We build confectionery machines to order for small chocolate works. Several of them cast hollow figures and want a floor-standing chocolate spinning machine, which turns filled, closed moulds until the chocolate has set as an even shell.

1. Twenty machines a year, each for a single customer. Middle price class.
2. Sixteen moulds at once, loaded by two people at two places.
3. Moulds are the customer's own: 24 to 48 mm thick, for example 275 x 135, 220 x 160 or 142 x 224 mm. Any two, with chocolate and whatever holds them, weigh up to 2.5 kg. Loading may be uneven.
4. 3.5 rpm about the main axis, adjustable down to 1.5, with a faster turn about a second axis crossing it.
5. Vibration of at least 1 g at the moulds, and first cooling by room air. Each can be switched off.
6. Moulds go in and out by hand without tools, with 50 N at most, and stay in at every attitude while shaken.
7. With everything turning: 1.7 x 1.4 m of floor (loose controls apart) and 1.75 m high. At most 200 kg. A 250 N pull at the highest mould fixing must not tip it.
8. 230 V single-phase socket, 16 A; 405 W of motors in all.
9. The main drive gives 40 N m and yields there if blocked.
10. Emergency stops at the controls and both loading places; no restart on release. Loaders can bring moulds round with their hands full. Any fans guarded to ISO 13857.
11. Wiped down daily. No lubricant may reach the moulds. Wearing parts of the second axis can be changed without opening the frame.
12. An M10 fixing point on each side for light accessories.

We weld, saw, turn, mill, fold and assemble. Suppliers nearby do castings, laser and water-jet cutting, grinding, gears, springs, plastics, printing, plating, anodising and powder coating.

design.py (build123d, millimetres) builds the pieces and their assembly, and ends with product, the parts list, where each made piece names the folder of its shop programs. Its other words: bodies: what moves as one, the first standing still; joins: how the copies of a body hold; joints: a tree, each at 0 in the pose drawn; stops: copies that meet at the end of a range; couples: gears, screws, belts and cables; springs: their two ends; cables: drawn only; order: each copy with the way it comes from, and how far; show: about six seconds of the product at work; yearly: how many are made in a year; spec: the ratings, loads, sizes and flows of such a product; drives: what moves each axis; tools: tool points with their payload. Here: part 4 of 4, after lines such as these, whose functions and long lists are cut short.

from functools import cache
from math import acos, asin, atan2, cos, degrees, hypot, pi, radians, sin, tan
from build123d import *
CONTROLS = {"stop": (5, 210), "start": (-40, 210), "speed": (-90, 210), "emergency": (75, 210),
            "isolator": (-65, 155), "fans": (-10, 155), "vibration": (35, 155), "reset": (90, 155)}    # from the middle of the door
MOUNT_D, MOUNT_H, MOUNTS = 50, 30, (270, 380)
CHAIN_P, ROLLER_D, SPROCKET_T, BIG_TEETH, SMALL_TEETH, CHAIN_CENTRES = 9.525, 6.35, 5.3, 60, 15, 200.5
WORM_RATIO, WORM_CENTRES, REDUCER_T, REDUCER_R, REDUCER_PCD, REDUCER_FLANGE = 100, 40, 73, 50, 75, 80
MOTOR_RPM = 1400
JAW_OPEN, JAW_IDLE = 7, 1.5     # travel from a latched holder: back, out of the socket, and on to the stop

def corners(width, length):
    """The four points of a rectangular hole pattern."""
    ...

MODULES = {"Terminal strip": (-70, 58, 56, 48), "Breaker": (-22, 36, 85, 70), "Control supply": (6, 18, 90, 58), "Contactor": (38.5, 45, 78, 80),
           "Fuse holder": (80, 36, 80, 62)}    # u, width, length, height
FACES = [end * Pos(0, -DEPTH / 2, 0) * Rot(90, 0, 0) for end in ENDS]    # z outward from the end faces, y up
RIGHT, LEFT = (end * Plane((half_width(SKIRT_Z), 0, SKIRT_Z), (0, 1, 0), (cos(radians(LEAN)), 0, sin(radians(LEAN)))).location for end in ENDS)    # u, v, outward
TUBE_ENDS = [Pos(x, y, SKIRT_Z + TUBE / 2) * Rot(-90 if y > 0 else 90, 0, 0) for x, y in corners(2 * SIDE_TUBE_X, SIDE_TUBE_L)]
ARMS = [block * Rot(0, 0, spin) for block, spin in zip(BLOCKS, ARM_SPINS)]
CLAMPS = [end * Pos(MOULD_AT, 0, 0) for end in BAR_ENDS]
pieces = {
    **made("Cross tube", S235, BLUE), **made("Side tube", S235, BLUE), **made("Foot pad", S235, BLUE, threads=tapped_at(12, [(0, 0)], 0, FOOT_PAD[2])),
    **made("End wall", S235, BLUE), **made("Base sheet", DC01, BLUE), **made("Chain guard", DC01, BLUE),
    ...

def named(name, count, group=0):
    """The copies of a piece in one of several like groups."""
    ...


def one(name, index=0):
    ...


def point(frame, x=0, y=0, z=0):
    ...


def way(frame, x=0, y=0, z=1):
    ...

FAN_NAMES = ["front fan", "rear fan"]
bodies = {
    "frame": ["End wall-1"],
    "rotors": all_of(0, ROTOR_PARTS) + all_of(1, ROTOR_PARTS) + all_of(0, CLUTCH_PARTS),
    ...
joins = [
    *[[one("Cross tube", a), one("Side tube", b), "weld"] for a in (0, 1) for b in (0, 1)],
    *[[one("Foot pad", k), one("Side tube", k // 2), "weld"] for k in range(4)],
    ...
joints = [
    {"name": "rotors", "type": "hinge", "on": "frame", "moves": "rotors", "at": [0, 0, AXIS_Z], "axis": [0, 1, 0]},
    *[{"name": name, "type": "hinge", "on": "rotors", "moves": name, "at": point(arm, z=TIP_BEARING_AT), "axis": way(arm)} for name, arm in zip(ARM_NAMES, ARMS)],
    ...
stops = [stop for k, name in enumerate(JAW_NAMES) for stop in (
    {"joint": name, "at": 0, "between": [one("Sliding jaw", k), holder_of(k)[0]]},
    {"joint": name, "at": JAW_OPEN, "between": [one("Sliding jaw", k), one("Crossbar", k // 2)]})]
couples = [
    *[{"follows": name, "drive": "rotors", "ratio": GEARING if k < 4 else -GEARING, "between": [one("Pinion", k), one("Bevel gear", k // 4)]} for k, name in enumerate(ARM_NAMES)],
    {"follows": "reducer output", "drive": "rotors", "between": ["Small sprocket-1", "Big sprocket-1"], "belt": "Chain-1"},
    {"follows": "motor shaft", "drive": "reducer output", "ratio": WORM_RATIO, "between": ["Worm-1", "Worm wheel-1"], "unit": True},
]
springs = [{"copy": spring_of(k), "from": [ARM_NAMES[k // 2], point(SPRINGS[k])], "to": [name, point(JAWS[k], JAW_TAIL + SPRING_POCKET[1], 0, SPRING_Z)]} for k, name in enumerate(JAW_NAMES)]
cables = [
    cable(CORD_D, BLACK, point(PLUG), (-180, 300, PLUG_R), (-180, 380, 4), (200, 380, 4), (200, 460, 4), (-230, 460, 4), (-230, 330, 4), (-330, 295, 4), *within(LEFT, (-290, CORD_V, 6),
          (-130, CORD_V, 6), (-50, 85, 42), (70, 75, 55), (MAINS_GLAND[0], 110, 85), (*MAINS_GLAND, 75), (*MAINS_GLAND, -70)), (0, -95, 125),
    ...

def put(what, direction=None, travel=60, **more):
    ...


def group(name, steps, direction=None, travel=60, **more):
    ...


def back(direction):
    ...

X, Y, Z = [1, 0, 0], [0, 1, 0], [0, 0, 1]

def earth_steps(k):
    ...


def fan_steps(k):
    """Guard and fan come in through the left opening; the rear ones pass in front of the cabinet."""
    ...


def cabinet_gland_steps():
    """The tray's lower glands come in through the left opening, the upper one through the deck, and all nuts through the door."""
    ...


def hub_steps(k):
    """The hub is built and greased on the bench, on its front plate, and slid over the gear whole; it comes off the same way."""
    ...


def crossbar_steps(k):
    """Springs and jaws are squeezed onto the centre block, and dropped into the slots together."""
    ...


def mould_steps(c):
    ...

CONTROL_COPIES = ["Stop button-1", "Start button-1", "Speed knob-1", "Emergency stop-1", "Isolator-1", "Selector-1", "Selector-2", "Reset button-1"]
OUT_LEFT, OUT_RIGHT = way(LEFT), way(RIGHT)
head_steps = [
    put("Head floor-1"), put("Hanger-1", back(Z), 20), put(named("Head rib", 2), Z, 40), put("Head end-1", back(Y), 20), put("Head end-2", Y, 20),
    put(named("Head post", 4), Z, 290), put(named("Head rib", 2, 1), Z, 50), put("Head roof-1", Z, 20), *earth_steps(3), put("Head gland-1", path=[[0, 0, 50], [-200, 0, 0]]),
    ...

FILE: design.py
order = [
    put("Side tube-1"), put(named("Cross tube", 2), X, 20), put("Side tube-2", X, 20), put(named("Foot pad", 4), back(Z), 20), put("Base sheet-1", Z, 20),
    *[step for k in (0, 1) for step in group(f"end wall {k + 1}", [put(one("End wall", k)), put(named("Fan stud", 4, k), way(FACES[k]), 20)], way(FACES[k]), 260)],
    *group("left wall", [put("Left wall-1"), put("Clip nut-1", back(OUT_LEFT), 10)], OUT_LEFT, 30),
    *group("right wall", [put("Right wall-1"), *earth_steps(0), *group("tray", [put("Gear tray-1"), put(named("Gear tray nut", 4), back(OUT_RIGHT), 10)], back(OUT_RIGHT), 30)], OUT_RIGHT, 130),
    put("Deck-1", Z, 20),
    put("Chain guard-1", Z, 30), put("Chain guard-2", Z, 30), put("Side boss-1", OUT_LEFT, 30), put("Side boss-2", OUT_RIGHT, 30),
    *group("left collar", [put("Left collar-1"), put(named("Door nut", 6), back(OUT_LEFT), 60)], OUT_LEFT, 30),
    *group("right collar", [put("Right collar-1"), put(named("Door nut", 6, 1), back(OUT_RIGHT), 60)], OUT_RIGHT, 30),
    *[step for k in range(4) for step in group(f"foot {k + 1}", [put(one("Foot", k)), put(one("Foot nut", k), Z, 50)], back(Z), 40)],
    *[put(one("Tube plug", k), way(end), 20) for k, end in enumerate(TUBE_ENDS)], *cabinet_gland_steps(),
    put(named("Rubber mount", 4), Z, 40), *[put(one("Mount nut", k), path=[[0, 0, -30], [-x / 2, -y / 2, 0], [0, 0, 150]]) for k, (x, y) in enumerate(corners(*MOUNTS))],
    *fan_steps(0), *fan_steps(1),
    *group("head", head_steps, Z, 400), *[put(named("Mount nut", 2, 2 + k), path=[[0, 0, 25], [side * 100, 0, 0]]) for k, side in enumerate((-1, 1))],
    *hub_steps(0), *hub_steps(1),
    *[step for k in range(len(ARMS)) for step in crossbar_steps(k)],
    put("Wall gland-1", OUT_LEFT, 20), put("Gland nut-1", path=[way(LEFT, 0, 0, -20), way(LEFT, 0, 200, 0), way(LEFT, 0, 0, 150)]),
    put("Cord clip-1", OUT_LEFT, 20), put("Clip screw-1", OUT_LEFT, 20),
    put(["Rail-1", "Inverter-1"], OUT_RIGHT, 160), put(named("Gear tray screw", 4), OUT_RIGHT, 160), put([one(name) for name in MODULES], OUT_RIGHT, 160),
    put("Door gasket-1", OUT_RIGHT, 20), put(named("Door spacer", 6), OUT_RIGHT, 20),
    *group("right door", [put("Right door-1"), *earth_steps(1), put(CONTROL_COPIES, OUT_RIGHT, 60), put(named("Ring nut", len(CONTROLS)), back(OUT_RIGHT), 60)], OUT_RIGHT, 70),
    put(named("Door screw", 6, 1), OUT_RIGHT, 20), *group("left door", [put("Left door-1"), *earth_steps(2)], OUT_LEFT, 30), put(named("Door screw", 6), OUT_LEFT, 20),
    put("Head cover-1", X, 20), put(named("Cover screw", 4), X, 20), put("Head cover-2", back(X), 20), put(named("Cover screw", 4, 1), back(X), 20),
    put("Plug-1", Z, 40), *[put([one("Pedal", k), one("Pedal stop", k)], Z, 40) for k in (0, 1)],
    *[step for c in range(len(CLAMPS)) for step in mould_steps(c)],
]

CLUTCH_NM = 40                  # where the linings slip, as set by the nut; the reducer's rated 29 N m would give 110 through the chain

product = {
    "name": "Chocolate spinning machine with two rotors of four arms",
    "yearly": 20,
    "pieces": pieces,
    "bodies": bodies,
    "joins": joins,
    "joints": joints,
    "stops": stops,
    "couples": couples,
    "springs": springs,
    "cables": cables,
    "drives": [
        {"joint": "rotors", "by": ["Motor stator-1", "Motor rotor-1"], "rated": CLUTCH_NM, "peak": CLUTCH_NM, "speed": 6 * MOTOR_RPM / WORM_RATIO * SMALL_TEETH / BIG_TEETH},
        {"joint": "vibrator", "by": ["Vibrator housing-1", "Vibrator rotor-1"], "rated": 0.33, "peak": 0.6, "speed": 6 * 2900},
        *[{"joint": name, "by": [one("Fan stator", k), one("Fan rotor", k)], "rated": 0.04, "peak": 0.06, "speed": 6 * 1400} for k, name in enumerate(FAN_NAMES)],
    ],
    "tools": [{"on": one("Crossbar", k), "at": point(arm, z=430), "payload_kg": 2.5} for k, arm in enumerate(ARMS)],
    "order": order,
    "show": [{"move": {"jaw 7": JAW_OPEN}, "seconds": 0.4}, {"move": {"jaw 7": 0}, "seconds": 0.4},
             {"move": {"rotors": 360, "front fan": -2880, "rear fan": -2880, "vibrator": 3600}, "seconds": 6, "steady": True}],
    "spec": {"grams": 158000, "volts": 230, "watts": 405, "loads": [{"joint": "rotors", "newton_metres": CLUTCH_NM}]},
}
